We supply drive units to makers of SCARA robots, who build them into the arm to turn the tool axis.
We need a small servo motor unit with holding brake, mounting bracket and belt pulley, ready to bolt in.

1. Volume is 4,000 a year, at a cost of 230 euros or less.
2. Output is 100 W: 0.32 N m continuous at 3,000 rpm, 0.95 N m peak and 5,000 rpm top speed, in air up to 40 °C.
3. The robot's drive gives up to 200 V three-phase, 1.1 A (3.3 A peak), and 24 V ±10 % for the brake. It reads a single-speed resolver at 7 V, 10 kHz, and guards against overload. Its sockets take a six-way plug at 4.2 mm pitch and an eight-way at 3.0 mm.
4. Without power the unit holds its rated torque, with at most 1° of play either way.
5. The belt has 3 mm pitch, is 6 mm wide and needs 18 teeth. It pulls 76 N across the shaft in steady running, to the left seen from the rear; 39 N acts along the shaft.
6. The arm has two M4 threads 26 mm apart, 31 mm below the shaft's line. A third is 26 mm above it, on a face 24 mm further forward. A fourth screw comes through a slot in that face, 18.5 mm right and 17.5 mm above, and needs an M4 thread. The belt's middle runs 2.7 mm ahead of that face. The unit slides 3 mm sideways to tension it.
7. Without its bracket, the motor fits the 40 mm servo flange: 30 mm pilot, two M4 on a 46 mm circle, 8 mm shaft at most 25 mm long.
8. Behind the flange there is room for 145 mm of length and 45 mm square; on the left, cable exits may reach 36 mm from the shaft's line.
9. Mass is 1 kg or less.
10. Joints and cable exits keep dust out. Outer metal is earthed.
11. Bearings last 20,000 hours; the front one can be changed without disturbing the winding.
12. The maker casts, moulds and machines small parts. It can't wind inside a slotted core, and assembles by hand with simple fixtures.

---

The peak sets the loads. An 18-tooth pulley at 3 mm pitch has a pitch radius of 8.6 mm, so 0.95 N m is 111 N of belt force. With 20 N left in the slack strand, the two strands pull about 150 N together. The belt runs 32.7 mm ahead of the motor's mounting face, so that pull has a long lever.

**Where to split the body**

The body has a bearing wall at each end and a 36 mm core inside, so it must open somewhere. One long casting with a rear lid would leave the winding's connections almost 50 mm down a narrow bore. I split it just behind the core instead. A front frame 44.5 mm long holds the stator and a rear housing holds the brake, both die cast in aluminium A380 with 0.6° of draft. The connections then lie in the open while they are soldered.

The power wires leave between the two. A third casting would need insulating where 200 V wires cross its edges, so I put in a moulded ring of glass-filled PBT with the outlet in one piece. Plastic creeps under screws, though. Two hollow steel dowels, 18 mm long, therefore bottom in seats 3.5 mm deep in both castings and set the 11 mm between them. The M3 tie screws run through the dowels and clamp only metal. The dowels also carry the earth from the frame to the rear housing.

**A winding made outside the core**

The maker can't wind in slots. Twelve separate teeth would allow wound coils, but their errors would add up in the bore. I use a star of twelve teeth joined at the bore by bridges about 0.37 mm thick. Finished coils slide on from outside, then a yoke ring is pressed over the tips. The bridges leak some flux, which I accept. Each layer is 0.35 mm electrical steel, stamped, and 98 of them make 34.3 mm.

Each coil has 68 turns of 0.3 mm wire. At 0.35 mm overall they need 68 × 0.35² = 8.3 mm² of the 8.5 mm² that the slot paper leaves on each side. That is tight, so the coils are wound in layers and bonded. Their end formers are PPS, for class F. A ring board joins the twelve coils, and epoxy moulded round them leads the heat to the frame.

The frame is shrunk over the core at 200 °C with 0.06 mm of interference. Aluminium outgrows steel by about 10 millionths per kelvin, so 80 K of warming takes 0.03 mm and leaves 0.03 mm. I estimate 130 MPa in the wall, against about 160 MPa yield, which leaves 0.014 mm for both parts' tolerances; this needs a test.

The rotor carries one neodymium ring, magnetised with ten poles after gluing. Ten separate arcs would mean 40,000 bonding jobs a year, and the cost aim rules that out. A 0.2 mm glass wrap brings the rotor to 20.4 mm in a 21 mm bore, a running gap of 0.3 mm.

With a warm magnet I aim at 0.32 N m at 1.03 A and 0.96 N m at 3.3 A, though the bridges' leakage may leave less. The aim is 0.31 N m per ampere, so at 5,000 rpm the voltage between leads is 0.31/√3 × 524 = 94 V, well below 200 V. With 11.4 ohms between leads, rated torque costs 1.5 × 1.03² × 11.4 = 18 W in cold copper, about 26 W hot. The brake coil adds about 4.5 W when hot. At an assumed 3 K/W the winding reaches 40 + 30.5 × 3 = 131 °C, inside class F's 155 °C; at that limit the copper takes 28 W, so iron and bearing losses, still to be worked out, may add at most 6 W. This relies on the bracket being bolted to metal at both plate and foot.

**Shaft, bearings and a belt beyond the shaft's end**

An 8 × 22 × 7 bearing sits partly inside the pilot, close to the belt. It goes in from the front against a lip and is held by two circlips, so it comes out without touching the winding. A 6 × 17 × 6 bearing at the rear floats under a 20 N wave washer. The span is 92.9 mm and the overhang 33.3 mm, so 76 N at the belt puts 76 × (1 + 33.3/92.9) = 103 N on the front bearing. With 39 N along the shaft and the washer's 20 N the equivalent load is about 167 N. Against a rating of some 3,300 N that gives about 43,000 hours at 3,000 rpm.

The brief allows 25 mm of shaft, but the belt needs support to 36 mm. I stop the C45 shaft at 19 mm and let an aluminium pulley reach past it. An M4 screw in the shaft's end clamps the pulley's web with 3.5 kN. That joint stays shut up to 3,500 × (7.4² + 4.5²)/(8 × 7.4) = 4.4 N m; the belt makes 150 N × 13.7 mm = 2.1 N m there. Two set screws on flats key it. The shaft's weakest place is the 7.6 mm circlip groove: 150 N × 29.8 mm gives 104 MPa there at peak, and 76 N gives 53 MPa in steady running, both before the notch effect. A notch factor of about 3 makes them 310 and 160 MPa, against some 270 MPa endurance for C45, so repeated peaks call for a heat-treated alloy steel and a fatigue test.

The bracket has to join two faces 24 mm apart. Milled from a 46 × 70 × 30 mm steel block, about 760 g would become 145 g. At this cost aim I have it investment cast and mill only the motor face, pilot bore and foot. Three slots give the 3 mm of belt travel, and the fourth point is threaded M4. Zinc plating protects it.

**Holding without power**

A central spring of 58 N presses an armature and a lined disc against an end plate, and a 24 V coil pulls the armature off. With glazed linings (friction 0.3) and the spring a tenth weak, two faces at 11.25 mm mean radius hold 2 × 52 × 0.3 × 0.01125 = 0.35 N m. A single face would hold half of that and fail, so the disc is lined on both sides. It floats on a hexagon hub with 0.04 mm of play.

Spacers ground to 5.1 mm leave a 0.1 mm air gap over the 3 mm disc and 2 mm armature. I estimate a pull of 137 N from a hot coil at 21.6 V, but only 65 N once the gap has worn to 0.2 mm.

**Resolver and cables**

A frameless resolver sits on the shaft's rear end. Its turned aluminium holder has a nose that enters the housing's bore behind the rear bearing; nose and seat are cut in one chucking, so they run true. The stator is turned to its reference angle and clamped. Moulded covers with rubber grommets close both cable exits, one design for both. The brake's leads plug in under the power cover, so the rear housing comes off without soldering.

**Putting it together**

The core is shrunk in first, then wired. Moulding the resin under vacuum, and magnetising and balancing the rotor, need more than simple fixtures, so outside firms do these jobs. The rotor then goes in on a fixture, and the front bearing follows. The rear housing arrives with its brake built. Nobody can see the hub meet the disc, so the hub has a coned nose and the disc a chamfered mouth; the shaft is turned until they engage. Rear bearing, resolver, cap, pulley and bracket follow.

**Check against the brief**

1. Cost: missed so far, as the unit isn't costed. The ring magnet, cast bracket, moulded lead ring and shared outlet cover serve it. Before release the whole unit must be costed against the 230 euros, with the outside firms' prices for the laminations, ring board, rotor and resin; the model doesn't have that costing.
2. Torque, speed and heat: to be tested. The peak torque aimed at has only 0.01 N m in hand, and the bridges' leakage may take more than that; it must be worked out, and a longer core has 14 mm of room.
3. Drive and plugs: met in voltage and interfaces; currents to be tested with the torque. There is no temperature sensor, so the drive alone guards the winding.
4. Brake: holding isn't shown yet, as 0.35 N m against 0.32 rests on an assumed friction of 0.3; glazed linings must be tested. Play is 0.4° in the hexagon and 0.4° at the armature, 0.8° together, which leaves the hexagon 0.02 mm for tolerances. Release at the worn gap has 7 N in hand, but 1 N with the spring a tenth strong, so less wear must be allowed, and release tested.
5. Belt and shaft loads: met in steady running by calculation; missed under repeated peaks until the shaft's steel is changed and tested. A 39 N push to the rear overcomes the wave washer, so the shaft then shifts by the front bearing's internal play and up to 0.2 mm in the circlips' grooves.
6. Arm mounting: met, with slots 26 mm apart 31 mm below the shaft and one 26 mm above, the thread at 18.5 and 17.5 mm, and 3 mm of travel.
7. Flange: met, with a 30 mm pilot, two M4 on 46 mm and 19 mm of shaft.
8. Room: met by the body, at 131 of 145 mm long, 40.4 of 45 mm square and 32 of 36 mm to the cable side. The loose cables are drawn partly outside this room, the signal cable up to about 48 mm out beside the frame, and must be led closer.
9. Mass: about 860 g by estimate, to be weighed.
10. Dust and earth bond: to be tested. The shaft has no seal beyond its bearing's, and the plugs are unsealed.
11. Bearings: fatigue life (43,000 hours against 20,000) and front access met; grease life to be tested.
12. Maker's limits: met, except that the laminations still need a stamping firm and the ring board a circuit-board maker. Coils are wound off the core, and outside firms magnetise and balance the rotor and mould the resin, which need equipment of their own.

design.py (build123d, millimetres) builds the pieces and their assembly, and ends with product, the parts list, where each made piece names the folder of its shop programs. Its other words: bodies: what moves as one, the first standing still; joins: how the copies of a body hold; joints: a tree, each at 0 in the pose drawn; after: joints that move first; flexible: thin and springy; stops: copies that meet at the end of a range; springs: their two ends; cables: drawn only; order: each copy with the way it comes from, and how far; show: about six seconds of the product at work; stands: false if it is held, hung or bolted down; mounted: what a wall, door or bench holds; part_of: the larger machine; in_place: wound, tied or threaded where it sits; carries: the load of its use; yearly: how many are made in a year; spec: the ratings, loads, sizes and flows of such a product; drives: what moves each axis. Part 1 of 2:

FILE: design.py
"""40 mm, 100 W brushless servo motor with holding brake, resolver, bracket and pulley.

The motor's axis runs along x, with the mounting face at x = 0 and the shaft end toward -x.
Each piece is built with that axis as its own z; its own x is the product's y, its own y points up.
"""
import math

from build123d import *


# ---- stations along the axis
AXIS_Z = 38
FRAME_L, RING_L, HOUSING_L, NECK_L, BASE_T, CAP_L = 44.5, 11, 40.5, 8, 4.5, 22.5
RING_X = FRAME_L
HOUSING_X = RING_X + RING_L
NECK_X = HOUSING_X + HOUSING_L
BASE_X = NECK_X + NECK_L
CAP_X = BASE_X + BASE_T

# ---- the square body
DRAFT = 0.6
SQUARE, RING_SQUARE, CORNER_R = 40.4, 39.9, 1.5  # the castings are 40 across at half their length
GROOVE_FLOOR, GROOVE_R, GROOVE_FLANK = 19.7, 3.4, 36  # corner grooves, at the rear end of each piece
TIE_GROOVE_FLOOR = 19.4  # the cast wall stands clear of the tie screws' heads and washers
MOUNT_ANGLES, TIE_ANGLES, CORNER_PCD = (135, 315), (45, 225), 46
FLANGE_T, TIE_LUG_T = 8.5, 6.5
CORNER_CORE_D, CORNER_CORE_DRAFT = 4.4, 2  # coring of the flange's two full corners
PILOT_D, PILOT_H = 30, 5.5  # pilot 30 h7 and two M4 on a 46 circle: the usual 40 mm servo flange
LEAD_IN = 0.3
SPIGOT_D, SPIGOT_L, RING_BORE = 35.8, 2.5, 33.6
RING_CUP_D, RING_CUP_L = 35.6, 8.5  # the lead ring's wider front bore, which takes the resin
SEAL_D, SEAL_CORD, SEAL_SEAT_D, SEAL_SEAT_L = 35.5, 1, 37.4, 1.3  # O-ring 35.5 x 1, squeezed by a fifth
DOWEL_D, DOWEL_BORE, DOWEL_SEAT, DOWEL_PLAY, DOWEL_EDGE = 5, 3.2, 3.5, 0.02, 0.2  # hollow dowels round the tie screws
DOWEL_L = RING_L + 2 * DOWEL_SEAT  # they bottom in both seats, so the tie screws clamp metal on metal and the lead ring cannot let them go slack
RING_CORE_D, RING_CORE_AT = 2.4, (10.3, 17.2)  # coring of the lead ring's corners
PITCH = {2: 0.4, 2.5: 0.45, 3: 0.5, 4: 0.7, 5: 0.8}
DRILL_POINT = 140
TIE_WASHER = (5.6, 3.1, 1)
TIE_HOLE, TIE_THREAD, TIE_DRILLED = 3.2, 12.5, 14.5
EARTH_AT, EARTH_THREAD, EARTH_DRILLED, EARTH_POCKET_D = (-16.4, -11.3), 6, 7.5, 5  # the earth screw, in the frame's rear face
LUG_D, LUG_T, LUG_ANGLE, EARTH_WASHER = 4.6, 0.5, -73, (4.8, 2.7, 0.45)

# ---- bearings
FRONT_BEARING, REAR_BEARING = (8, 22, 7), (6, 17, 6)
CIRCLIP_T, CIRCLIP_GROOVE_D, CIRCLIP_GROOVE_W = 0.8, 7.6, 0.9  # DIN 471, 8 x 0.8
BORE_CLIP_T, BORE_GROOVE_D, BORE_GROOVE_W, BORE_GROOVE_EDGE = 1, 23, 1.1, 1.5  # DIN 472, 22 x 1
FRONT_BEARING_X = BORE_GROOVE_EDGE + BORE_GROOVE_W - PILOT_H  # it goes in from the front, against a lip
LIP_X, LIP_T, LIP_BORE = FRONT_BEARING_X + FRONT_BEARING[2], 1, 20
FRONT_WALL = LIP_X + LIP_T
END_WALL, HUB_D, HUB_L = 6, 20.6, 5.5
WALL_X = NECK_X - END_WALL
REAR_BEARING_X = WALL_X + 0.5
WAVE_X = REAR_BEARING_X + REAR_BEARING[2]
WAVE_OD, WAVE_ID, WAVE_T, WAVE_H, SHIM_T = 16.6, 13.6, 0.2, 0.9, 0.3
HUB_SEAL_D, HUB_SEAL_CORD, HUB_SEAL_GAP = 17, 1.5, 1.15

# ---- stator: a star of twelve teeth pressed into a yoke ring
TEETH, FIRST_TOOTH, SHEETS, SHEET_T = 12, 105, 98, 0.35
STACK_X, STACK_L = 9.5, SHEETS * SHEET_T
STATOR_D, STATOR_BORE, SHRINK_FIT = 36, 21, 0.06  # 0.03 of it is left when the frame is 80 K warmer
CHAMBER_D, TROUGH_R, TROUGH_DEPTH, TROUGH_FLANK = 34.6, (12.6, 16.6), 2.5, 0.5  # the trough keeps the frame clear of the coils' ends
TOOTH_W, TOOTH_TIP, TOOTH_FIT = 2.7, 16.7, 0.01  # a light press, which leaves the yoke round; the frame's shrink tightens it
SHOE_BACK, SHOE_W, BRIDGE_R, SLOT_MOUTH = 11.2, 4.2, 10.88, 6  # the mouth in degrees
YOKE_FLAT = 16.05
LINER_T, LINER_CUFF, LINER_PLAY, YOKE_PLAY, LINER_GAP = 0.13, 1, 0.05, 0.1, 0.15  # slot paper: beyond the stack, to the tooth, to the yoke, and to the next coil's paper
BOBBIN_WALL, BOBBIN_W, BOBBIN_R = 0.8, 2.5, 0.5
INNER_LEG, OUTER_LEG = 3, 4.2  # their reach beyond the stack
TAIL_D, TAIL_AT = 0.5, (13.3, 1.6)
BOARD_D, BOARD_BORE, BOARD_T, TAIL_HOLE, LEAD_HOLE = 32.6, STATOR_BORE, 1, 0.7, 0.9
BOARD_X = STACK_X + STACK_L + OUTER_LEG
LEAD_PAD_R, LEAD_PAD_ANGLES = 13.4, (150, 180, 210)
RESIN_T = 1.4  # over the connection ring
TOOTH_ANGLES = [FIRST_TOOTH + k * 360 / TEETH for k in range(TEETH)]

# ---- rotor
MAGNET_D, MAGNET_BORE, BOND_LINE, GLUE_PLAY, WRAP_T = 20, 15, 0.05, 0.04, 0.2
CORE_D, CORE_BORE, CORE_LIP_D, CORE_LIP, CORE_L = MAGNET_BORE - 2 * BOND_LINE, 9, 17, 1, 36
CORE_X = STACK_X - CORE_LIP
COLLAR_D, PRESS_FIT, BEARING_FIT, SLIP_FIT, OUTPUT_FIT = 11, 0.02, 0.006, 0.02, 0.005

# ---- brake
BRAKE_D, BRAKE_L, BRAKE_SEAT_D, BRAKE_GAP = 35, 20, 35.1, 0.1
BRAKE_CHAMFER, BRAKE_SCREW_HOLE = 0.5, 2.7
POLE_D, POCKET_D, POCKET_DEPTH = 18, 26.2, 16.5
SPRING_BORE, SPRING_DEPTH, BRAKE_BORE = 12, 14, 9
SPRING_D, SPRING_WIRE, SPRING_COILS, SPRING_FREE = 11.7, 1.3, 6, 27.5  # 58 N as fitted
PLATE_D, PLATE_T, END_PLATE_T, END_PLATE_BORE = 34.6, 2, 2.8, 16.5
DISC_D, DISC_T, LINING_BORE, LINING_T, LINING_PILOT = 25, 3, 20, 0.8, 0.4  # the disc's thickness is over its two linings, as ground
DISC_BOSS_D, DISC_BOSS_L, DISC_AF, DISC_MOUTH_D, DISC_PLAY = 15.5, 4, 11, 13, 0.04
BRAKE_HUB_D, BRAKE_HUB_L, BRAKE_HUB_BORE, HEXAGON_L, HUB_NOSE, HUB_CLEAR = 12.4, 10.5, 8, 7, 1.8, 0.5  # the coned nose finds the disc
SPACER_D, SPACER_BORE, SPACER_PCD, SPACER_ANGLES, SPACER_PLAY = 4, 2.2, 30.5, (47, 167, 287), 0.2
SPACER_L = DISC_T + PLATE_T + BRAKE_GAP
SPACER_THREAD, SPACER_DRILLED = 6, 7.5
HEAD_NOTCH, LEAD_SLOT_W, LEAD_SLOT_DEPTH, LEAD_SLOT_ANGLE = 5.2, 3.2, 9, 205
SPOOL_L, SPOOL_D, SPOOL_BORE, SPOOL_TUBE_D, BRAKE_COIL_D = 16.2, 25.9, 18.2, 20.2, 25.6
BRAKE_X = WALL_X - BRAKE_L
ARMATURE_X = BRAKE_X - BRAKE_GAP - PLATE_T
DISC_X = ARMATURE_X - DISC_T
END_PLATE_X = DISC_X - END_PLATE_T
BRAKE_HUB_X = ARMATURE_X - HUB_CLEAR - BRAKE_HUB_L

# ---- neck, resolver holder, base and cap
POST_D, POST_PCD, POST_ANGLES = 5.6, 30.5, (77, 257)
BRAKE_THREAD, BRAKE_DRILLED, POST_THREAD, POST_DRILLED = 5.7, 6.5, 6.5, 7.5
RIB_Y, RIB_W, RIB_DEPTH, ROOT_R = 11, 3.4, 3.6, 0.5
BASE_SQUARE, BASE_TOP, BASE_SIDE, BASE_NOTCH = 40, 14, 12.5, 14.2  # the notch's corner, on the diagonal
SLEEVE_D, BASE_PLATE_T, POST_HOLE, BASE_PLAY = 24, 2.2, 5.5, 0.25  # the posts pass through the base's plate
RESOLVER_D, RESOLVER_L, RESOLVER_LAND, RESOLVER_GROOVE = 26.5, 16.5, 2.5, (24.8, 2)  # size 11 frameless
RESOLVER_GAP_D, RESOLVER_HUB_D = 17, 8.5
HOLDER_X = WAVE_X + WAVE_H + SHIM_T  # the holder's nose backs the wave washer
HOLDER_BORE, HOLDER_RIM_H, HOLDER_RIM_BORE, HOLDER_SPOT_D, LEDGE_BORE, LEDGE_H = 13.2, 2.3, 33.6, 4, 23.5, 0.5
CLAMP_X = CAP_X + HOLDER_RIM_H
RESOLVER_X = CLAMP_X - RESOLVER_LAND
CLAMP_W, CLAMP_T, CLAMP_R, CLAMP_RELIEF = 10, 1.5, (12.5, 17.6), 0.4  # a clamp bridges from the holder's rim to the resolver's groove
CLAMP_ANGLES = [angle + 90 for angle in POST_ANGLES]
CAP_D, CAP_BORE, CAP_WALL, CAP_EDGE, CAP_BLEND = 39.6, 36, 1.8, 1, 7
CAP_PAD_T, CAP_SCREW_AT = 4.5, (12.1, 17.8)

# ---- cable outlets
CABLE_D, WIRE_D, SIGNAL_WIRE_D, BRAKE_WIRE_D = 6.3, 1.1, 1, 0.8
OUTLET_Y, POWER_OUTLET_X, SIGNAL_OUTLET_X = 25, RING_X, 111
OUTLET_L, OUTLET_W, OUTLET_R, OUTLET_WALL, HOOD_H = 19, 12.6, 4, 1.6, 7
EAR_D, EAR_T, EARS = 6, 2, ((13.5, 8.6), (4, -8.6))
SADDLE_D, SADDLE_L, OUTLET_DEPTH = 8, 4, 3.5
POCKET_SPAN, RING_WINDOW = (SADDLE_L, OUTLET_L - OUTLET_WALL), (6, 10)  # from the cable's end; the ring's window lies behind the resin
RING_OUTLET, CAP_OUTLET = (POWER_OUTLET_X - RING_X, RING_WINDOW, 11), (SIGNAL_OUTLET_X - CAP_X, POCKET_SPAN, 10)  # place, window and its depth
BRAKE_SOCKET, BRAKE_PLUG, CONNECTOR_L, CONNECTOR_AT = (5.4, 3.8, 6.5), (4.2, 2.6), 7.5, (6.3, 0, 2.2)  # on its wires under the power outlet's cover
GROMMET_D, GROMMET_NOSE, GROMMET_COLLAR = 8.4, 2.5, 1
GASKET_T, GASKET_GAP = 0.8, 0.65  # the grommet's flat rim, and the room that the cover's ears leave it

# ---- bracket
PLATE_W, PLATE_TOP, BRACKET_T, PLATE_BEVEL, PLATE_R = 44, 21, 6, 4, 3
WALL_T, WALL_REACH, WALL_NEAR, WALL_FILLET, WALL_ROOT, FOOT_ROOT = 5.5, 30, -10, 12, 1, 1.5
FOOT_T, FOOT_AT, FOOT_R, KNOB_AT, KNOB_R = 5, (-1, 26.5), 5.5, (18.5, 17.5), 5.5
SLOT_W, SLOT_TRAVEL, PLATE_SLOTS = 4.5, 3, ((-13, -31), (13, -31))  # M4 slots that tension the belt
KNOB_THREAD, KNOB_DRILLED, BORE_CHAMFER = 8, 10.5, 0.5
WASHER_T, LOCK_WASHER = 0.8, (7.6, 4.4, 0.9)

# ---- shaft end and pulley: 18 teeth for an HTD 3M belt, 6 wide
SHAFT_D, SHAFT_OUT, SHAFT_END_X = 8, 19, 128.3
FLAT_X, FLAT_L, FLAT_DEPTH, FLAT_ANGLES = -12, 5, 0.5, (180, 270)
END_THREAD, END_DRILLED, END_HOLE, PULLEY_WEB = 9.5, 11.5, 4.5, 8  # an M4 screw draws the pulley's web onto the shaft's end
PULLEY_TEETH, BELT_PITCH, PITCH_LINE = 18, 3, 0.38
PULLEY_D = PULLEY_TEETH * BELT_PITCH / math.pi - 2 * PITCH_LINE
GAP_W, GAP_DEPTH, TIP_R = 1.9, 1.2, 0.3
PULLEY_X, PULLEY_HUB_D, PULLEY_HUB_L, PULLEY_FACE, PULLEY_BORE = -4.5, 16.5, 23.5, 7, 10
RIM_D, RIM_T, STEM_L, STEM_BORE, STEM_FIT = 20, 1.2, 5, 7.5, 0.04  # the outer flange is pressed in by its stem
SET_SCREW_L = 4

# ---- label and leads
LABEL_X, LABEL_Y, LABEL_SIZE, LABEL_T = 22, 4, (34, 21), 0.1
SLEEVE_L, SUPPRESSOR_L, POWER_PLUG, SIGNAL_PLUG = 26, 33, (14.5, 10.5, 24), (13, 8, 17.5)

UP = (Align.CENTER, Align.CENTER, Align.MIN)
DOWN = (Align.CENTER, Align.CENTER, Align.MAX)
OUTWARD = (Align.MIN, Align.CENTER)


# ================================================================ shared sketches and tools
def lean(length):
    """What the draft takes off one side over this length."""
    return length * math.tan(math.radians(DRAFT))


def polar(radius, angle):
    return radius * math.cos(math.radians(angle)), radius * math.sin(math.radians(angle))


def around(diameter, angles, z=0):
    """Places on a pitch circle, each with its x pointing outward."""
    return [Rot(0, 0, angle) * Pos(diameter / 2, 0, z) for angle in angles]


def half_section(points):
    """The section of a round piece, from (radius, z) points."""
    with BuildSketch(Plane.XZ) as section:
        Polygon(*points, align=None)
    return section.sketch


def tube_section(outer, bore, length, edge=0):
    """The section of a tube on z = 0, with all four edges broken by edge."""
    with BuildSketch(Plane.XZ) as section:
        with Locations((bore / 2, 0)):
            Rectangle((outer - bore) / 2, length, align=(Align.MIN, Align.MIN))
        if edge:
            chamfer(section.vertices(), edge)
    return section.sketch


def tapped_hole(size, thread, drilled):
    """A blind tapped hole that goes down from z = 0."""
    core = (size - PITCH[size]) / 2
    point = core / math.tan(math.radians(DRILL_POINT / 2))
    with BuildPart() as hole:
        revolve(half_section([(0, 0), (size / 2, 0), (size / 2, -thread), (core, -thread), (core, -drilled), (0, -drilled - point)]), Axis.Z)
    return hole.part


def corner_grooves(angles, z, floor=GROOVE_FLOOR):
    """The grooves that clear the screws at the body's corners."""
    flank, depth = math.radians(GROOVE_FLANK), 14
    apex = floor - GROOVE_R * (1 / math.cos(flank) - 1)
    with BuildSketch() as groove:
        Polygon((apex, 0), (apex + depth / 2, -depth / 2 / math.tan(flank)), (apex + depth, 0), (apex + depth / 2, depth / 2 / math.tan(flank)), align=None)
        fillet(groove.vertices().sort_by(Axis.X)[0], GROOVE_R)
    with BuildSketch(Plane.XY.offset(z)) as grooves:
        with Locations(*around(0, angles)):
            add(groove.sketch)
    return grooves.sketch


def outlet_outline(ears):
    """The outline that a cable outlet's pad and cover share; x runs back from the cable's end."""
    with BuildSketch() as outline:
        Rectangle(OUTLET_L, OUTLET_W, align=OUTWARD)
        fillet(outline.vertices().group_by(Axis.X)[-1], OUTLET_R)
        for along, across in ears:
            with Locations((along, across / 2)):
                SlotCenterToCenter(abs(across), EAR_D, rotation=90)
    return outline.sketch


def outlet_pocket(span=POCKET_SPAN):
    """The room for the wires behind the grommet."""
    length = span[1] - span[0]
    with BuildSketch() as pocket:
        with Locations((span[0], 0)):
            Rectangle(length, OUTLET_W - 2 * OUTLET_WALL, align=OUTWARD)
        fillet(pocket.vertices().group_by(Axis.X)[-1], min(OUTLET_R - OUTLET_WALL, length / 4))
    return pocket.sketch


def outlet_plane(z):
    """The face of an outlet's pad, on the piece's -x side, with the cable's end at z."""
    return Plane((-OUTLET_Y, 0, z), x_dir=(0, 0, 1), z_dir=(-1, 0, 0))


def outlet_pad(z, depth):
    """An outlet's pad, solid, from its face down into the piece."""
    with BuildPart() as pad:
        extrude(outlet_outline(EARS), amount=-depth)
        draft([f for f in pad.faces() if abs(f.normal_at().Z) < 0.01 and f.center().X > 0.01], Plane.XY, DRAFT)
    return outlet_plane(z) * pad.part


def outlet_hollow(z, window, depth):
    """An outlet's saddle, wire pocket, window and two screw pilots."""
    with BuildPart() as hollow:
        extrude(outlet_pocket(), amount=-OUTLET_DEPTH, taper=DRAFT)
        extrude(outlet_pocket(window), amount=-depth, taper=DRAFT)
        with Locations(Pos(SADDLE_L / 2, 0, 0) * Rot(0, 90, 0)):
            Cylinder(SADDLE_D / 2, SADDLE_L + 2)
        with Locations(*EARS):
            Cylinder(0.9, 5, align=DOWN)  # pilots for 2.2 thread-forming screws
    return outlet_plane(z) * hollow.part


# ================================================================ housing
def frame_skin(stock=0):
    """The frame's square outside, longer by stock at each end."""
    with BuildPart() as skin:
        with BuildSketch(Plane.XY.offset(-stock)):
            RectangleRounded(SQUARE + 2 * lean(stock), SQUARE + 2 * lean(stock), CORNER_R + lean(stock))
        extrude(amount=FRAME_L + 2 * stock, taper=DRAFT)
        extrude(corner_grooves(MOUNT_ANGLES, FRAME_L + 1), amount=FLANGE_T - FRAME_L - 1, taper=DRAFT, mode=Mode.SUBTRACT)
        with BuildSketch(Plane.XY.offset(-stock)):
            with Locations(*around(CORNER_PCD, TIE_ANGLES)):
                Circle(CORNER_CORE_D / 2)
        extrude(amount=FLANGE_T + stock, taper=CORNER_CORE_DRAFT, mode=Mode.SUBTRACT)
    return skin.part


FRAME_BORE = [  # from the rear face to the lip
    (STATOR_D / 2 + 0.2, FRAME_L), (STATOR_D / 2, FRAME_L - 0.6), (STATOR_D / 2, STACK_X),
    (CHAMBER_D / 2, STACK_X), (CHAMBER_D / 2, FRONT_WALL), (LIP_BORE / 2, FRONT_WALL)]
BEARING_SEAT = [  # from the pilot's face to the lip
    (FRONT_BEARING[1] / 2 + LEAD_IN, -PILOT_H), (FRONT_BEARING[1] / 2, LEAD_IN - PILOT_H), (FRONT_BEARING[1] / 2, LIP_X), (LIP_BORE / 2, LIP_X)]
PILOT = [(PILOT_D / 2 - 0.51, -PILOT_H), (PILOT_D / 2 - 0.01, 0.5 - PILOT_H), (PILOT_D / 2 - 0.01, 0)]


def trough_section(stock=0):
    """The cast trough in the frame's front wall, with its flanks drawn on by stock."""
    (inner, outer), floor, spread = TROUGH_R, FRONT_WALL - TROUGH_DEPTH, TROUGH_FLANK * stock / TROUGH_DEPTH
    with BuildSketch(Plane.XZ) as section:
        Polygon((inner - spread, FRONT_WALL + stock), (inner + TROUGH_FLANK, floor), (outer - TROUGH_FLANK, floor), (outer + spread, FRONT_WALL + stock), align=None)
        fillet(section.vertices().group_by(Axis.Y)[0], 1)
    return section.sketch


def make_frame():
    with BuildPart() as frame:
        add(frame_skin())
        revolve(half_section([(0, -PILOT_H), *PILOT, (0, 0)]), Axis.Z)
        revolve(half_section([(0, FRAME_L), *FRAME_BORE, *BEARING_SEAT[::-1], (0, -PILOT_H)]), Axis.Z, mode=Mode.SUBTRACT)
        revolve(trough_section(), Axis.Z, mode=Mode.SUBTRACT)
        with Locations((0, 0, FRONT_BEARING_X)):
            Cylinder(BORE_GROOVE_D / 2, BORE_GROOVE_W, align=DOWN, mode=Mode.SUBTRACT)
        with Locations(*around(CORNER_PCD, MOUNT_ANGLES)):
            Cylinder(2, FLANGE_T, align=UP, mode=Mode.SUBTRACT)  # M4
        with Locations(*around(CORNER_PCD, TIE_ANGLES, FRAME_L)):
            Cylinder(DOWEL_D / 2, DOWEL_SEAT, align=DOWN, mode=Mode.SUBTRACT)
            add(tapped_hole(3, TIE_THREAD, TIE_DRILLED), mode=Mode.SUBTRACT)
        with Locations((*EARTH_AT, FRAME_L)):
            add(tapped_hole(2.5, EARTH_THREAD, EARTH_DRILLED), mode=Mode.SUBTRACT)
    return frame.part


RING_CORES = [place for u, v in (RING_CORE_AT, RING_CORE_AT[::-1]) for a in (-1, 1) for b in (-1, 1)
              if math.dist(place := (a * u, b * v), EARTH_AT) > EARTH_POCKET_D]


def earth_pocket():
    """The room for the earth lug and its core, from the dowel beside it to the outlet's window."""
    with BuildSketch() as pocket:
        with Locations((EARTH_AT[0] - EARTH_POCKET_D / 2, EARTH_AT[1] - EARTH_POCKET_D / 2)):
            RectangleRounded(9, 11, EARTH_POCKET_D / 2 - 0.5, align=(Align.MIN, Align.MIN))
        with Locations(polar(CORNER_PCD / 2, TIE_ANGLES[1])):
            Rectangle(DOWEL_BORE, DOWEL_D, align=(Align.CENTER, Align.MIN))
    return pocket.sketch


def overhang_relief(top=OUTLET_L + 1):
    """The room that the lead ring's pad leaves for the brake housing under it."""
    with BuildPart() as relief:
        with BuildSketch(Plane.XY.offset(RING_L)):
            Rectangle(SQUARE + 0.2, SQUARE + 0.2)
        extrude(amount=top - RING_L, taper=-DRAFT)
    return relief.part


def make_lead_ring():
    with BuildPart() as ring:
        with BuildSketch():
            RectangleRounded(RING_SQUARE, RING_SQUARE, CORNER_R)
        extrude(amount=RING_L, taper=DRAFT)
        extrude(corner_grooves(MOUNT_ANGLES, RING_L), amount=-RING_L, taper=DRAFT, mode=Mode.SUBTRACT)
        add(outlet_pad(0, OUTLET_Y - RING_SQUARE / 2 + 0.5))
        add(overhang_relief(), mode=Mode.SUBTRACT)
        spigot = [(0, 0), (SPIGOT_D / 2, 0), (SPIGOT_D / 2 - lean(SPIGOT_L), SPIGOT_L - LEAD_IN), (SPIGOT_D / 2 - LEAD_IN, SPIGOT_L), (0, SPIGOT_L)]
        revolve(half_section([(r, RING_L + z) for r, z in spigot]), Axis.Z)
        Cone(RING_BORE / 2, RING_BORE / 2 - lean(RING_L + SPIGOT_L), RING_L + SPIGOT_L, align=UP, mode=Mode.SUBTRACT)
        Cone(RING_CUP_D / 2, RING_CUP_D / 2 - lean(RING_CUP_L), RING_CUP_L, align=UP, mode=Mode.SUBTRACT)
        extrude(earth_pocket(), amount=RING_CUP_L, taper=DRAFT, mode=Mode.SUBTRACT)
        with BuildSketch():
            with Locations(*around(CORNER_PCD, TIE_ANGLES)):
                Circle(DOWEL_D / 2 + 0.05 + lean(RING_L))
            with Locations(*RING_CORES):
                Circle(RING_CORE_D / 2)
        extrude(amount=RING_L, taper=DRAFT, mode=Mode.SUBTRACT)
        add(outlet_hollow(*RING_OUTLET), mode=Mode.SUBTRACT)
    return ring.part


def housing_skin(stock=0):
    """The brake housing's outside with its neck, longer by stock wherever an end is machined."""
    with BuildPart() as skin:
        with BuildSketch(Plane.XY.offset(-stock)):
            RectangleRounded(SQUARE + 2 * lean(stock), SQUARE + 2 * lean(stock), CORNER_R + lean(stock))
        extrude(amount=HOUSING_L + stock, taper=DRAFT)
        with BuildSketch(Plane.XY.offset(HOUSING_L)):  # four ribs that back the resolver base
            with GridLocations(2 * RIB_Y, SQUARE - 2 * lean(HOUSING_L) - RIB_DEPTH, 2, 2):
                Rectangle(RIB_W, RIB_DEPTH)
        extrude(amount=NECK_L + stock, taper=DRAFT)
        with BuildSketch(Plane.XY.offset(HOUSING_L)):  # two posts that the resolver's holder is screwed to
            with Locations(*around(POST_PCD, POST_ANGLES)):
                Circle(POST_D / 2)
        extrude(amount=NECK_L + BASE_PLATE_T + stock, taper=1)
        with BuildSketch(Plane.XY.offset(HOUSING_L)):
            Circle(HUB_D / 2)
        extrude(amount=HUB_L + stock, taper=1.5)
        fillet([e for e in skin.edges().filter_by(GeomType.CIRCLE) if abs(e.arc_center.Z - HOUSING_L) < 0.01 and e.is_closed], ROOT_R)
        end = HOUSING_L + NECK_L + 1
        extrude(corner_grooves(MOUNT_ANGLES, end), amount=-end - 1, taper=DRAFT, mode=Mode.SUBTRACT)
        extrude(corner_grooves(TIE_ANGLES, end, TIE_GROOVE_FLOOR), amount=TIE_LUG_T - end, taper=DRAFT, mode=Mode.SUBTRACT)
    return skin.part


HOUSING_BORE = [  # from the front face to the hub's end
    (SEAL_SEAT_D / 2 + 0.2, 0), (SEAL_SEAT_D / 2, 0.3), (SEAL_SEAT_D / 2, SEAL_SEAT_L),
    (STATOR_D / 2, SEAL_SEAT_L), (STATOR_D / 2, SPIGOT_L + 0.5), (BRAKE_SEAT_D / 2, SPIGOT_L + 1.5), (BRAKE_SEAT_D / 2, HOUSING_L - END_WALL),
    (REAR_BEARING[1] / 2 + 0.005, HOUSING_L - END_WALL), (REAR_BEARING[1] / 2 + 0.005, HOUSING_L + HUB_L - LEAD_IN),
    (REAR_BEARING[1] / 2 + LEAD_IN, HOUSING_L + HUB_L)]


def make_brake_housing():
    post_end = HOUSING_L + NECK_L + BASE_PLATE_T
    with BuildPart() as housing:
        add(housing_skin())
        revolve(half_section([(0, 0), *HOUSING_BORE, (0, HOUSING_L + HUB_L)]), Axis.Z, mode=Mode.SUBTRACT)
        with Locations(*around(CORNER_PCD, TIE_ANGLES)):
            Cylinder(DOWEL_D / 2, DOWEL_SEAT, align=UP, mode=Mode.SUBTRACT)
            Cylinder(TIE_HOLE / 2, TIE_LUG_T, align=UP, mode=Mode.SUBTRACT)
        with Locations(*around(POST_PCD, POST_ANGLES, post_end)):  # M2 from the rear and M2.5 from inside, both blind
            add(tapped_hole(2, POST_THREAD, POST_DRILLED), mode=Mode.SUBTRACT)
        with Locations(*around(POST_PCD, POST_ANGLES, HOUSING_L - END_WALL)):
            add(tapped_hole(2.5, BRAKE_THREAD, BRAKE_DRILLED), rotation=(180, 0, 0), mode=Mode.SUBTRACT)
    return housing.part


def make_dowel_sleeve():
    with BuildPart() as sleeve:
        revolve(tube_section(DOWEL_D - DOWEL_PLAY, DOWEL_BORE, DOWEL_L), Axis.Z)
        chamfer(sleeve.edges().filter_by(GeomType.CIRCLE).group_by(SortBy.RADIUS)[-1], DOWEL_EDGE)
    return sleeve.part


def base_outline():
    half = BASE_SQUARE / 2
    quarter = [(half, BASE_SIDE), (BASE_NOTCH, BASE_NOTCH), (BASE_TOP, half)]
    side = quarter + [(-x, y) for x, y in quarter[::-1]]
    with BuildSketch() as outline:
        Polygon(*side, *[(-x, -y) for x, y in side], align=None)
        fillet(outline.vertices(), CORNER_R)
    return outline.sketch


def make_resolver_base():
    """It lies between the housing's ribs and the holder's flange, keyed by the posts, and carries only the cap."""
    sleeve_end, sleeve_bore, recess = ROOT_R + 0.2 - NECK_L, HUB_D / 2 + BASE_PLAY, SPIGOT_D / 2 + BASE_PLAY
    with BuildPart() as base:
        extrude(base_outline(), amount=BASE_T)
        draft([f for f in base.faces() if abs(f.normal_at().Z) < 0.01], Plane.XY, DRAFT)
        with Locations((0, 0, sleeve_end)):  # the sleeve over the housing's hub
            Cone(SLEEVE_D / 2 - 0.15, SLEEVE_D / 2, -sleeve_end, align=UP)
        revolve(half_section([  # the way for hub and holder
            (0, sleeve_end), (sleeve_bore + 0.05, sleeve_end), (sleeve_bore - 0.05, BASE_PLATE_T), (recess - 0.05, BASE_PLATE_T), (recess, BASE_T), (0, BASE_T)]), Axis.Z, mode=Mode.SUBTRACT)
        with Locations(*around(POST_PCD, POST_ANGLES)):
            Cylinder(POST_HOLE / 2, BASE_PLATE_T, align=UP, mode=Mode.SUBTRACT)
        with GridLocations(2 * CAP_SCREW_AT[0], 2 * CAP_SCREW_AT[1], 2, 2):
            Cone(0.65, 0.65 + lean(BASE_T), BASE_T, align=UP, mode=Mode.SUBTRACT)  # pilots for 1.6 thread-forming screws
    return base.part


HOLDER_L, HOLDER_FLANGE_Z, HOLDER_SHOULDER_Z = CLAMP_X - HOLDER_X, BASE_X + BASE_PLATE_T - HOLDER_X, NECK_X + HUB_L + HUB_SEAL_GAP - HOLDER_X
HOLDER_FACE_Z, LEDGE_Z = HOLDER_L - CLAMP_RELIEF, RESOLVER_X - HOLDER_X
NOSE_R, SEAT_R = HOUSING_BORE[-2][0] - SLIP_FIT / 2, (RESOLVER_D + SLIP_FIT) / 2
HOLDER_NOSE = [  # the nose in the bearing's bore, the seal's shoulder, and the face that stands on the posts
    (NOSE_R - LEAD_IN, 0), (NOSE_R, LEAD_IN), (NOSE_R, HOLDER_SHOULDER_Z), (HUB_D / 2, HOLDER_SHOULDER_Z), (HUB_D / 2, HOLDER_FLANGE_Z), (SPIGOT_D / 2, HOLDER_FLANGE_Z)]
HOLDER_RIM = [(SPIGOT_D / 2 - LEAD_IN, HOLDER_L), (SPIGOT_D / 2, HOLDER_L - LEAD_IN)]  # the cap's pilot
HOLDER_SEAT = [  # from the rim down to the resolver's seat and ledge
    (HOLDER_RIM_BORE / 2, HOLDER_L), (HOLDER_RIM_BORE / 2, HOLDER_FACE_Z), (SEAT_R + LEAD_IN, HOLDER_FACE_Z), (SEAT_R, HOLDER_FACE_Z - LEAD_IN), (SEAT_R, LEDGE_Z),
    (LEDGE_BORE / 2, LEDGE_Z), (LEDGE_BORE / 2, LEDGE_Z - LEDGE_H), (HOLDER_BORE / 2, LEDGE_Z - LEDGE_H), (HOLDER_BORE / 2, 0)]


def make_resolver_holder():
    with BuildPart() as holder:
        revolve(half_section([*HOLDER_NOSE, *HOLDER_RIM[::-1], *HOLDER_SEAT]), Axis.Z)
        with Locations(*around(POST_PCD, POST_ANGLES, HOLDER_FACE_Z)):
            Cylinder(HOLDER_SPOT_D / 2, CLAMP_RELIEF, align=UP, mode=Mode.SUBTRACT)
            Cylinder(1.1, HOLDER_FACE_Z - HOLDER_FLANGE_Z, align=DOWN, mode=Mode.SUBTRACT)
        with Locations(*around(POST_PCD, CLAMP_ANGLES, HOLDER_FACE_Z)):
            Cylinder(1, HOLDER_FACE_Z - HOLDER_FLANGE_Z, align=DOWN, mode=Mode.SUBTRACT)  # M2 for the clamps
    return holder.part


CAP_ROOM = [
    (SEAL_SEAT_D / 2 + 0.15, 0), (SEAL_SEAT_D / 2, 0.3), (SEAL_SEAT_D / 2, SEAL_SEAT_L), (CAP_BORE / 2, SEAL_SEAT_L),
    (CAP_BORE / 2 - lean(CAP_L - CAP_WALL), CAP_L - CAP_WALL - 0.8), (CAP_BORE / 2 - lean(CAP_L - CAP_WALL) - 0.8, CAP_L - CAP_WALL)]


def make_cap():
    with BuildPart() as cap:
        Cone(CAP_D / 2, CAP_D / 2 - lean(CAP_L), CAP_L, align=UP)
        fillet(cap.edges().group_by(Axis.Z)[-1], CAP_EDGE)
        with BuildSketch():  # the flat screw pads above and below
            RectangleRounded(2 * BASE_TOP, BASE_SQUARE, CORNER_R)
        extrude(amount=CAP_PAD_T, taper=DRAFT)
        add(outlet_pad(CAP_OUTLET[0], CAP_OUTLET[2]))
        with BuildSketch(Plane.XY.offset(CAP_OUTLET[0])) as shoulders:  # the blends from the pad's sides into the cap
            Circle(CAP_D / 2 - lean(CAP_L))
            Rectangle(OUTLET_Y - 1, OUTLET_W, align=(Align.MAX, Align.CENTER))
            fillet(shoulders.vertices().group_by(Axis.X)[1], CAP_BLEND)
        extrude(amount=OUTLET_L - OUTLET_R)
        revolve(half_section([(0, 0), *CAP_ROOM, (0, CAP_L - CAP_WALL)]), Axis.Z, mode=Mode.SUBTRACT)
        add(outlet_hollow(*CAP_OUTLET), mode=Mode.SUBTRACT)
        with GridLocations(2 * CAP_SCREW_AT[0], 2 * CAP_SCREW_AT[1], 2, 2):
            Cone(0.95, 0.95 + lean(CAP_PAD_T), CAP_PAD_T, align=UP, mode=Mode.SUBTRACT)
    return cap.part


def cover_room():
    """The hollow of an outlet cover."""
    with BuildPart() as room:
        extrude(outlet_pocket(), amount=HOOD_H - OUTLET_WALL, taper=DRAFT)
        fillet([e for e in room.edges().group_by(Axis.Z)[-1] if e.center().X > SADDLE_L + 1], 1)
        with Locations(Pos(SADDLE_L / 2 + 0.25, 0, 0) * Rot(0, 90, 0)):
            Cylinder(SADDLE_D / 2, SADDLE_L + 0.5)
        Box(OUTLET_L, OUTLET_W, GASKET_GAP, align=(Align.MIN, Align.CENTER, Align.MIN))
    return room.part


def make_outlet_cover():
    with BuildPart() as cover:
        extrude(outlet_outline(()), amount=HOOD_H, taper=DRAFT)
        fillet([e for e in cover.edges().group_by(Axis.Z)[-1] if e.center().X > 1], 2.6)
        for along, across in EARS:
            with BuildSketch():
                with Locations((along, across - math.copysign(2, across))):
                    SlotCenterToCenter(4, EAR_D, rotation=90)
            extrude(amount=EAR_T, taper=DRAFT)
        add(cover_room(), mode=Mode.SUBTRACT)
        with Locations(*EARS):
            Cylinder(1.2, EAR_T, align=UP, mode=Mode.SUBTRACT)
    return cover.part


def make_grommet():
    """A sleeve that grips the cable, in one with the flat rim that seals the cover; x runs along the cable."""
    bore, sleeve, end = CABLE_D / 2, GROMMET_D / 2, SADDLE_L + GROMMET_COLLAR
    with BuildPart() as grommet:
        with BuildSketch():
            add(outlet_outline(()))
            offset(amount=-0.2)
            add(outlet_pocket() & Pos(end, 0) * Rectangle(OUTLET_L, OUTLET_W, align=OUTWARD, mode=Mode.PRIVATE), mode=Mode.SUBTRACT)
        extrude(amount=GASKET_T)
        with BuildSketch():
            Polygon((-GROMMET_NOSE, 0), (end, 0), (end, sleeve + 0.3), (SADDLE_L + 0.1, sleeve + 0.3), (SADDLE_L + 0.1, sleeve), (-0.3, sleeve),
                    (-GROMMET_NOSE, sleeve - 0.2), align=None)
        revolve(axis=Axis.X)
        with Locations(Pos(-GROMMET_NOSE, 0, 0) * Rot(0, 90, 0)):
            Cylinder(bore, GROMMET_NOSE + end, align=UP, mode=Mode.SUBTRACT)
    return grommet.part


def bracket_body():
    """The bracket without its holes: motor plate, stand-off wall and foot. The motor's face is z = 0."""
    half, near_foot = PLATE_W / 2, (WALL_NEAR, PLATE_TOP)
    with BuildPart() as body:
        with BuildSketch() as plate:
            Polygon((-half, -AXIS_Z), (half, -AXIS_Z), (half, PLATE_TOP), (PLATE_BEVEL - half, PLATE_TOP), (-half, PLATE_TOP - PLATE_BEVEL), align=None)
            fillet(plate.vertices().group_by(Axis.Y)[0], PLATE_R)
        extrude(amount=-BRACKET_T)
        with BuildSketch() as wall:
            Polygon((half - WALL_T, 0), (half, 0), (half, PLATE_TOP), near_foot, (WALL_NEAR, PLATE_TOP - WALL_T), (half - WALL_T, PLATE_TOP - WALL_T), align=None)
            fillet(wall.vertices().sort_by_distance((half - WALL_T, PLATE_TOP - WALL_T, 0))[0], WALL_FILLET)
        extrude(amount=-WALL_REACH)
        fillet([e for e in body.edges().filter_by_position(Axis.Z, -BRACKET_T - 0.1, 0.1 - BRACKET_T)
                if WALL_NEAR - 0.1 < e.center().X < half - 0.1 and -0.1 < e.center().Y < PLATE_TOP - 0.1], WALL_ROOT)
        with BuildSketch(Plane.XY.offset(-WALL_REACH)):
            with BuildLine():
                near, far = near_foot, (KNOB_AT[0] - 3, PLATE_TOP)
                tip_near, tip_far = (Vector(FOOT_AT) + Vector(polar(FOOT_R, a)) for a in (165, 62))
                Polyline(tip_near, near, far, tip_far)
                ThreePointArc(tip_far, (FOOT_AT[0], FOOT_AT[1] + FOOT_R), tip_near)
            make_face()
            with Locations(KNOB_AT):
                Circle(KNOB_R)
        extrude(amount=FOOT_T, dir=(0, 0, 1))
        with BuildSketch(Plane.YZ.offset(WALL_NEAR + 1)):  # the blend at the foot's root
            with Locations((PLATE_TOP, FOOT_T - WALL_REACH)):
                Rectangle(FOOT_ROOT, FOOT_ROOT, align=(Align.MIN, Align.MIN))
                with Locations((FOOT_ROOT, FOOT_ROOT)):
                    Circle(FOOT_ROOT, mode=Mode.SUBTRACT)
        extrude(amount=KNOB_AT[0] - KNOB_R - WALL_NEAR - 1)
    return body.part


def bracket_slots():
    with BuildSketch() as slots:
        with Locations(*PLATE_SLOTS, (FOOT_AT[0] + SLOT_TRAVEL / 2 - 0.5, FOOT_AT[1] - 0.5)):
            SlotCenterToCenter(SLOT_TRAVEL, SLOT_W)
    return slots.sketch


def make_bracket():
    with BuildPart() as bracket:
        add(bracket_body())
        revolve(half_section([(0, 0), (PILOT_D / 2 + BORE_CHAMFER, 0), (PILOT_D / 2, -BORE_CHAMFER), (PILOT_D / 2, -BRACKET_T), (0, -BRACKET_T)]), Axis.Z, mode=Mode.SUBTRACT)  # 30 H7
        extrude(bracket_slots(), amount=-WALL_REACH, mode=Mode.SUBTRACT)
        with Locations(*around(CORNER_PCD, MOUNT_ANGLES)):
            Cylinder(SLOT_W / 2, BRACKET_T, align=DOWN, mode=Mode.SUBTRACT)
        with Locations((*KNOB_AT, -WALL_REACH)):
            add(tapped_hole(4, KNOB_THREAD, KNOB_DRILLED), rotation=(180, 0, 0), mode=Mode.SUBTRACT)
    return bracket.part


# ================================================================ stator
def turned_about(points):
    """The points of one tooth, repeated for all twelve."""
    return [tuple(Vector(p).rotate(Axis.Z, k * 360 / TEETH))[:2] for k in range(TEETH) for p in points]


def mirrored(points):
    return [(x, -y) for x, y in points[::-1]] + points


STAR_OUTLINE = turned_about(mirrored([(TOOTH_TIP, TOOTH_W / 2), (SHOE_BACK, TOOTH_W / 2), (SHOE_BACK, SHOE_W / 2), polar(BRIDGE_R, 180 / TEETH - SLOT_MOUTH / 2)]))
YOKE_OPENING = turned_about([*mirrored([(TOOTH_TIP, (TOOTH_W - TOOTH_FIT) / 2), (YOKE_FLAT, (TOOTH_W - TOOTH_FIT) / 2)]), (YOKE_FLAT, YOKE_FLAT * math.tan(math.pi / TEETH))])


def make_tooth_lamination():
    with BuildPart() as sheet:
        with BuildSketch():
            Polygon(*STAR_OUTLINE, align=None)
            Circle(STATOR_BORE / 2, mode=Mode.SUBTRACT)
        extrude(amount=SHEET_T)
    return sheet.part


def make_yoke_lamination():
    with BuildPart() as sheet:
        with BuildSketch():
            Circle((STATOR_D + SHRINK_FIT) / 2)
            Polygon(*YOKE_OPENING, align=None, mode=Mode.SUBTRACT)
        extrude(amount=SHEET_T)
    return sheet.part


def half_slot(radius, clear):
    """How far from a tooth's middle, at this radius along it, lies what keeps clear of the slot's middle."""
    return radius * math.tan(math.pi / TEETH) - clear / math.cos(math.pi / TEETH)


def slot_side(inset):
    """What one side of a coil has of its slot, inside a lining this thick: (across, out along the tooth) points."""
    inner, outer, side, clear = SHOE_BACK + inset, YOKE_FLAT - YOKE_PLAY - inset, TOOTH_W / 2 + LINER_PLAY + inset, LINER_GAP / 2 + inset
    return [(side, inner), (half_slot(inner, clear), inner), (half_slot(outer, clear), outer), (side, outer)]


(COIL_SIDE, COIL_IN), *COIL_FACE, (_, COIL_OUT) = slot_side(LINER_T)
BOBBIN_T = LINER_CUFF + BOBBIN_R


def make_bobbin():
    """One end of a coil's former, on the end of a tooth. Its z runs out along the tooth from the motor's axis, its y away from the stack."""
    with BuildPart() as bobbin:
        with BuildSketch(Plane.XY.offset(COIL_IN)) as saddle:
            Rectangle(BOBBIN_W, BOBBIN_T, align=(Align.CENTER, Align.MIN))
            fillet(saddle.vertices().group_by(Axis.Y)[-1], BOBBIN_R)
        extrude(amount=COIL_OUT - COIL_IN)
        for reach, z in ((INNER_LEG, COIL_IN - BOBBIN_WALL), (OUTER_LEG, COIL_OUT)):
            with BuildSketch(Plane.XY.offset(z)):
                Rectangle(BOBBIN_W, reach, align=(Align.CENTER, Align.MIN))
            extrude(amount=BOBBIN_WALL)
    return bobbin.part


def make_slot_liner(hollow=True):
    """Paper folded right round one side of a coil: against shoe, tooth, yoke and the next coil. Its lap is left out"""
    with BuildPart() as liner:
        with BuildSketch(Plane.XZ):
            Polygon(*slot_side(0), align=None)
            if hollow:
                Polygon(*slot_side(LINER_T), align=None, mode=Mode.SUBTRACT)
        extrude(amount=STACK_L / 2 + LINER_CUFF, both=True)
    return liner.part


def make_coil(hollow=True):
    """68 turns of 0.3 self-bonding wire, in layers, with two tinned tails that go through the connection ring."""
    with BuildPart() as coil:
        for half, z in COIL_FACE:
            build = half - COIL_SIDE
            with BuildSketch(Plane.XY.offset(z)):
                RectangleRounded(2 * half, STACK_L + 2 * (BOBBIN_T + build), BOBBIN_R + build)
        loft()
        with BuildSketch(Plane.XZ.offset(-STACK_L / 2 - BOBBIN_T)):
            with Locations(*[(side * TAIL_AT[1], TAIL_AT[0]) for side in (-1, 1)]):
                Circle(TAIL_D / 2)
        extrude(amount=BOBBIN_T - OUTER_LEG - BOARD_T)
        if hollow:
            with BuildSketch():
                RectangleRounded(2 * COIL_SIDE, STACK_L + 2 * BOBBIN_T, BOBBIN_R)
            extrude(amount=YOKE_FLAT, mode=Mode.SUBTRACT)
    return coil.part


def pole_place(angle):
    """The middle of a tooth's length, on the motor's axis, with z out along the tooth."""
    return Rot(0, 0, angle) * Location(Plane((0, 0, STACK_X + STACK_L / 2), x_dir=(0, 1, 0), z_dir=(1, 0, 0)))


COIL_PLACES = [pole_place(angle) for angle in TOOTH_ANGLES]
LINER_PLACES = [place * Rot(0, 0, turn) for place in COIL_PLACES for turn in (0, 180)]
BOBBIN_PLACES = [place * Pos(0, STACK_L / 2, 0) for place in LINER_PLACES]
TAIL_PADS = [[tuple(Vector(TAIL_AT[0], side * TAIL_AT[1]).rotate(Axis.Z, angle))[:2] for side in (-1, 1)] for angle in TOOTH_ANGLES]
LEAD_PADS = [polar(LEAD_PAD_R, angle) for angle in LEAD_PAD_ANGLES]


def make_connection_ring():
    with BuildPart() as board:
        with BuildSketch():
            Circle(BOARD_D / 2)
            Circle(BOARD_BORE / 2, mode=Mode.SUBTRACT)
            with Locations(*[pad for pair in TAIL_PADS for pad in pair]):
                Circle(TAIL_HOLE / 2, mode=Mode.SUBTRACT)
            with Locations(*LEAD_PADS):
                Circle(LEAD_HOLE / 2, mode=Mode.SUBTRACT)
        extrude(amount=BOARD_T)
    return board.part


def make_potting():  # what soaks between the turns and fills the earth lug's pocket is left out
    """Moulded under vacuum round a mandrel: it fills the slots, shuts in both ends of the coils and the connection ring, and seals the lead ring to the frame."""
    bore, top, deep = STATOR_BORE / 2, BOARD_X + BOARD_T + RESIN_T, BOARD_X + BOARD_T + RESIN_T - RING_X
    with BuildPart() as resin:
        revolve(half_section([(bore, FRONT_WALL), (CHAMBER_D / 2, FRONT_WALL), (CHAMBER_D / 2, STACK_X), (bore, STACK_X)]), Axis.Z)
        revolve(trough_section(), Axis.Z)
        revolve(half_section([(bore, STACK_X + STACK_L), (STATOR_D / 2, STACK_X + STACK_L), (STATOR_D / 2, RING_X), (RING_CUP_D / 2, RING_X),
                              (RING_CUP_D / 2 - lean(deep), top), (bore, top)]), Axis.Z)
        with BuildSketch(Plane.XY.offset(STACK_X)):
            with Locations(*around(2 * BRIDGE_R, [angle + 180 / TEETH for angle in TOOTH_ANGLES])):
                Rectangle(CHAMBER_D / 2 - BOBBIN_WALL - BRIDGE_R, LINER_GAP - LINER_PLAY, align=OUTWARD)
        extrude(amount=STACK_L)
        for places, piece in ((LINER_PLACES, make_slot_liner(hollow=False)), (COIL_PLACES, make_coil(hollow=False)), (BOBBIN_PLACES, make_bobbin())):
            with Locations(*places):
                add(piece, mode=Mode.SUBTRACT)
        with Locations((0, 0, BOARD_X)):
            Cylinder(BOARD_D / 2, BOARD_T, align=UP, mode=Mode.SUBTRACT)
        with Locations((*EARTH_AT, RING_X)):
            Cylinder(EARTH_POCKET_D / 2, deep, align=UP, mode=Mode.SUBTRACT)
        with Locations(*[(*pad, top) for pad in LEAD_PADS]):
            Cylinder(WIRE_D / 2 + 0.1, RESIN_T, align=DOWN, mode=Mode.SUBTRACT)
    return resin.part


# ================================================================ rotor
NUT_X = RESOLVER_X + RESOLVER_L
THREAD_RELIEF_D, RELIEF_W, CENTRE_D, SHAFT_CHAMFER, SPACER_EDGE = 3.8, 2, 2, 0.5, 0.2
SHAFT_STEPS = [  # diameter, and where it ends
    (SHAFT_D - OUTPUT_FIT, FRONT_BEARING_X - CIRCLIP_GROOVE_W),  # output, 8 h6
    (FRONT_BEARING[0] + BEARING_FIT, LIP_X),
    (COLLAR_D, CORE_X),
    (CORE_BORE + PRESS_FIT, CORE_X + CORE_L),
    (CORE_BORE - 0.2, BRAKE_HUB_X),
    (BRAKE_HUB_BORE + PRESS_FIT, BRAKE_HUB_X + BRAKE_HUB_L),
    (BRAKE_HUB_BORE - 0.2, REAR_BEARING_X),
    (REAR_BEARING[0] + BEARING_FIT, WAVE_X),
    (REAR_BEARING[0] - SLIP_FIT, NUT_X - RELIEF_W),
    (5, SHAFT_END_X)]  # M5


def shaft_outline():
    points, start = [], -SHAFT_OUT
    for diameter, end in SHAFT_STEPS:
        points += [(diameter / 2, start), (diameter / 2, end)]
        start = end
    return points


def make_shaft():
    with BuildPart() as shaft:
        revolve(half_section([(0, -SHAFT_OUT), *shaft_outline(), (0, SHAFT_END_X)]), Axis.Z)
        chamfer(shaft.edges().filter_by(GeomType.CIRCLE).group_by(Axis.Z)[0], LEAD_IN)
        chamfer(shaft.edges().filter_by(GeomType.CIRCLE).group_by(Axis.Z)[-1], SHAFT_CHAMFER)
        with Locations((0, 0, -SHAFT_OUT)):
            add(tapped_hole(4, END_THREAD, END_DRILLED), rotation=(180, 0, 0), mode=Mode.SUBTRACT)
        with Locations((0, 0, FRONT_BEARING_X - CIRCLIP_GROOVE_W)):
            add(ring_of(COLLAR_D, CIRCLIP_GROOVE_D, CIRCLIP_GROOVE_W), mode=Mode.SUBTRACT)
        with Locations((0, 0, NUT_X - RELIEF_W)):
            add(ring_of(COLLAR_D, THREAD_RELIEF_D, RELIEF_W), mode=Mode.SUBTRACT)
        with Locations((0, 0, SHAFT_END_X)):
            Cone(0, CENTRE_D / 2, CENTRE_D / 2 / math.tan(math.radians(30)), align=DOWN, mode=Mode.SUBTRACT)
        with Locations(*around(SHAFT_D, FLAT_ANGLES, FLAT_X)):
            Box(2 * FLAT_DEPTH, SHAFT_D, FLAT_L, mode=Mode.SUBTRACT)
    return shaft.part

CORE_OUTLINE = [(CORE_LIP_D / 2, 0), (CORE_LIP_D / 2, CORE_LIP), (CORE_D / 2, CORE_LIP), (CORE_D / 2, CORE_L - LEAD_IN), (CORE_D / 2 - LEAD_IN, CORE_L)]


def make_rotor_core():
    with BuildPart() as core:
        revolve(half_section([*CORE_OUTLINE, (CORE_BORE / 2, CORE_L), (CORE_BORE / 2, 0.5), (CORE_BORE / 2 + 0.5, 0)]), Axis.Z)
    return core.part


def make_magnet():
    """One ring, glued on unmagnetised; the magnetising fixture gives it its ten poles."""
    return ring_of(MAGNET_D, MAGNET_BORE, STACK_L)


def make_rotor_wrap():
    return ring_of(MAGNET_D + 2 * WRAP_T, MAGNET_D + GLUE_PLAY, STACK_L)


def make_resolver_spacer():
    with BuildPart() as spacer:
        revolve(tube_section(RESOLVER_HUB_D, REAR_BEARING[0], RESOLVER_X - WAVE_X, SPACER_EDGE), Axis.Z)
    return spacer.part


TEETH_Z = PULLEY_HUB_L + RIM_T
PULLEY_L = TEETH_Z + PULLEY_FACE
PULLEY_OUTLINE = [  # from the hub's end to the front
    (PULLEY_HUB_D / 2 - LEAD_IN, 0), (PULLEY_HUB_D / 2, LEAD_IN), (PULLEY_HUB_D / 2, PULLEY_HUB_L), (RIM_D / 2, PULLEY_HUB_L), (RIM_D / 2, TEETH_Z),
    (PULLEY_D / 2, TEETH_Z), (PULLEY_D / 2, PULLEY_L)]
WEB_Z = SHAFT_OUT + PULLEY_X
PULLEY_SEAT = [(SHAFT_D / 2 + 0.5, 0), (SHAFT_D / 2, 0.5), (SHAFT_D / 2, WEB_Z), (END_HOLE / 2, WEB_Z)]
PULLEY_WELL = [(PULLEY_BORE / 2 + LEAD_IN, PULLEY_L), (PULLEY_BORE / 2, PULLEY_L - LEAD_IN), (PULLEY_BORE / 2, WEB_Z + PULLEY_WEB), (END_HOLE / 2, WEB_Z + PULLEY_WEB)]
SET_SCREW_ANGLES = [-angle for angle in FLAT_ANGLES]


def tooth_gap():
    """A gap's four corners: off the tip circle, round the tip radius into the round floor, and out again."""
    floor, tip, apart = PULLEY_D / 2 - GAP_DEPTH + GAP_W / 2, PULLEY_D / 2 - TIP_R, GAP_W / 2 + TIP_R
    angle = math.degrees(math.acos((floor**2 + tip**2 - apart**2) / (2 * floor * tip)))
    flank = Vector(floor, 0) + (Vector(polar(tip, angle)) - Vector(floor, 0)) * (GAP_W / 2 / apart)
    return mirrored([(flank.X, flank.Y), polar(PULLEY_D / 2, angle)])


def pulley_gaps(z):
    first, down, up, last = tooth_gap()
    with BuildSketch() as gap:
        with BuildLine():
            RadiusArc(first, down, -TIP_R)
            ThreePointArc(down, (PULLEY_D / 2 - GAP_DEPTH, 0), up)
            RadiusArc(up, last, -TIP_R)
            Polyline(last, (RIM_D / 2, last[1]), (RIM_D / 2, first[1]), first)
        make_face()
    with BuildSketch(Plane.XY.offset(z)) as gaps:
        with PolarLocations(0, PULLEY_TEETH):
            add(gap.sketch)
    return gaps.sketch


def make_pulley():
    with BuildPart() as pulley:
        revolve(half_section([*PULLEY_OUTLINE, *PULLEY_WELL, *PULLEY_SEAT[::-1]]), Axis.Z)
        extrude(pulley_gaps(TEETH_Z), amount=PULLEY_FACE, dir=(0, 0, 1), mode=Mode.SUBTRACT)
        with Locations(*[place * Rot(0, 90, 0) for place in around(0, SET_SCREW_ANGLES, PULLEY_X - FLAT_X)]):
            Cylinder(1.5, PULLEY_HUB_D, align=UP, mode=Mode.SUBTRACT)  # M3
    return pulley.part


STEM_D = PULLEY_BORE + STEM_FIT
FLANGE_OUTLINE = [(STEM_D / 2 - LEAD_IN, -STEM_L), (STEM_D / 2, 0.6 - STEM_L), (STEM_D / 2, 0), (RIM_D / 2, 0), (RIM_D / 2, RIM_T)]


def make_pulley_flange():
    with BuildPart() as flange:
        revolve(half_section([(STEM_BORE / 2, -STEM_L), *FLANGE_OUTLINE, (STEM_BORE / 2, RIM_T)]), Axis.Z)
    return flange.part


# ================================================================ brake
def rim_notches(*rows):
    """Round-ended notches, open to the rim; each row is width, pitch circle and angles."""
    with BuildSketch() as notches:
        for width, circle, angles in rows:
            with Locations(*[place * Pos(BRAKE_D / 8, 0, 0) for place in around(circle, angles)]):
                SlotCenterToCenter(BRAKE_D / 4, width)
    return notches.sketch


LEAD_NOTCH = (LEAD_SLOT_W, POCKET_D + LEAD_SLOT_W, (LEAD_SLOT_ANGLE,))
SCREW_NOTCHES = (HEAD_NOTCH, POST_PCD, POST_ANGLES)
BRAKE_BODY_BORE = [(SPRING_BORE / 2 + LEAD_IN, 0), (SPRING_BORE / 2, LEAD_IN), (SPRING_BORE / 2, SPRING_DEPTH), (BRAKE_BORE / 2, SPRING_DEPTH)]


def make_brake_body():
    with BuildPart() as body:
        revolve(half_section([*BRAKE_BODY_BORE, (BRAKE_BORE / 2, BRAKE_L), (BRAKE_D / 2 - BRAKE_CHAMFER, BRAKE_L), (BRAKE_D / 2, BRAKE_L - BRAKE_CHAMFER), (BRAKE_D / 2, 0)]), Axis.Z)
        revolve(tube_section(POCKET_D, POLE_D, POCKET_DEPTH), Axis.Z, mode=Mode.SUBTRACT)
        with Locations(*around(POCKET_D + POLE_D / 4, (LEAD_SLOT_ANGLE,))):
            Box(POLE_D / 2 - 2, LEAD_SLOT_W, LEAD_SLOT_DEPTH, align=UP, mode=Mode.SUBTRACT)
        with Locations(*around(POST_PCD, POST_ANGLES)):
            Cylinder(BRAKE_SCREW_HOLE / 2, BRAKE_L, align=UP, mode=Mode.SUBTRACT)
        with Locations(*around(SPACER_PCD, SPACER_ANGLES)):
            add(tapped_hole(2, SPACER_THREAD, SPACER_DRILLED), rotation=(180, 0, 0), mode=Mode.SUBTRACT)
    return body.part


def make_brake_spool():
    with BuildPart() as spool:
        revolve(half_section([(SPOOL_BORE / 2 + lean(SPOOL_L), 0), (SPOOL_D / 2, 0), (SPOOL_D / 2, SPOOL_L), (SPOOL_BORE / 2, SPOOL_L)]), Axis.Z)
        with Locations((0, 0, BOBBIN_WALL)):
            add(ring_of(SPOOL_D + 1, SPOOL_TUBE_D, SPOOL_L - 2 * BOBBIN_WALL), mode=Mode.SUBTRACT)
    return spool.part


def make_brake_coil():
    return ring_of(BRAKE_COIL_D, SPOOL_TUBE_D, SPOOL_L - 2 * BOBBIN_WALL)


def make_brake_spring():
    return ring_of(SPRING_D, SPRING_D - 2 * SPRING_WIRE, SPRING_DEPTH + BRAKE_GAP)


def make_armature():
    with BuildPart() as armature:
        revolve(tube_section(PLATE_D, BRAKE_BORE, PLATE_T), Axis.Z)
        extrude(rim_notches(LEAD_NOTCH, SCREW_NOTCHES, (SPACER_D + SPACER_PLAY, SPACER_PCD, SPACER_ANGLES)), amount=PLATE_T, mode=Mode.SUBTRACT)
    return armature.part


def make_end_plate():
    with BuildPart() as plate:
        revolve(tube_section(PLATE_D, END_PLATE_BORE, END_PLATE_T), Axis.Z)
        extrude(rim_notches(LEAD_NOTCH, SCREW_NOTCHES), amount=END_PLATE_T, mode=Mode.SUBTRACT)
        with Locations(*around(SPACER_PCD, SPACER_ANGLES)):
            Cylinder(SPACER_BORE / 2, END_PLATE_T, align=UP, mode=Mode.SUBTRACT)
    return plate.part


DISC_FRONT = [  # from the boss's end to the rim; z = 0 is the front lining's face
    (DISC_BOSS_D / 2 - LEAD_IN, -DISC_BOSS_L), (DISC_BOSS_D / 2, LEAD_IN - DISC_BOSS_L), (DISC_BOSS_D / 2, LINING_T - LINING_PILOT),
    (LINING_BORE / 2 - 0.05, LINING_T - LINING_PILOT), (LINING_BORE / 2 - 0.05, LINING_T), (DISC_D / 2, LINING_T)]
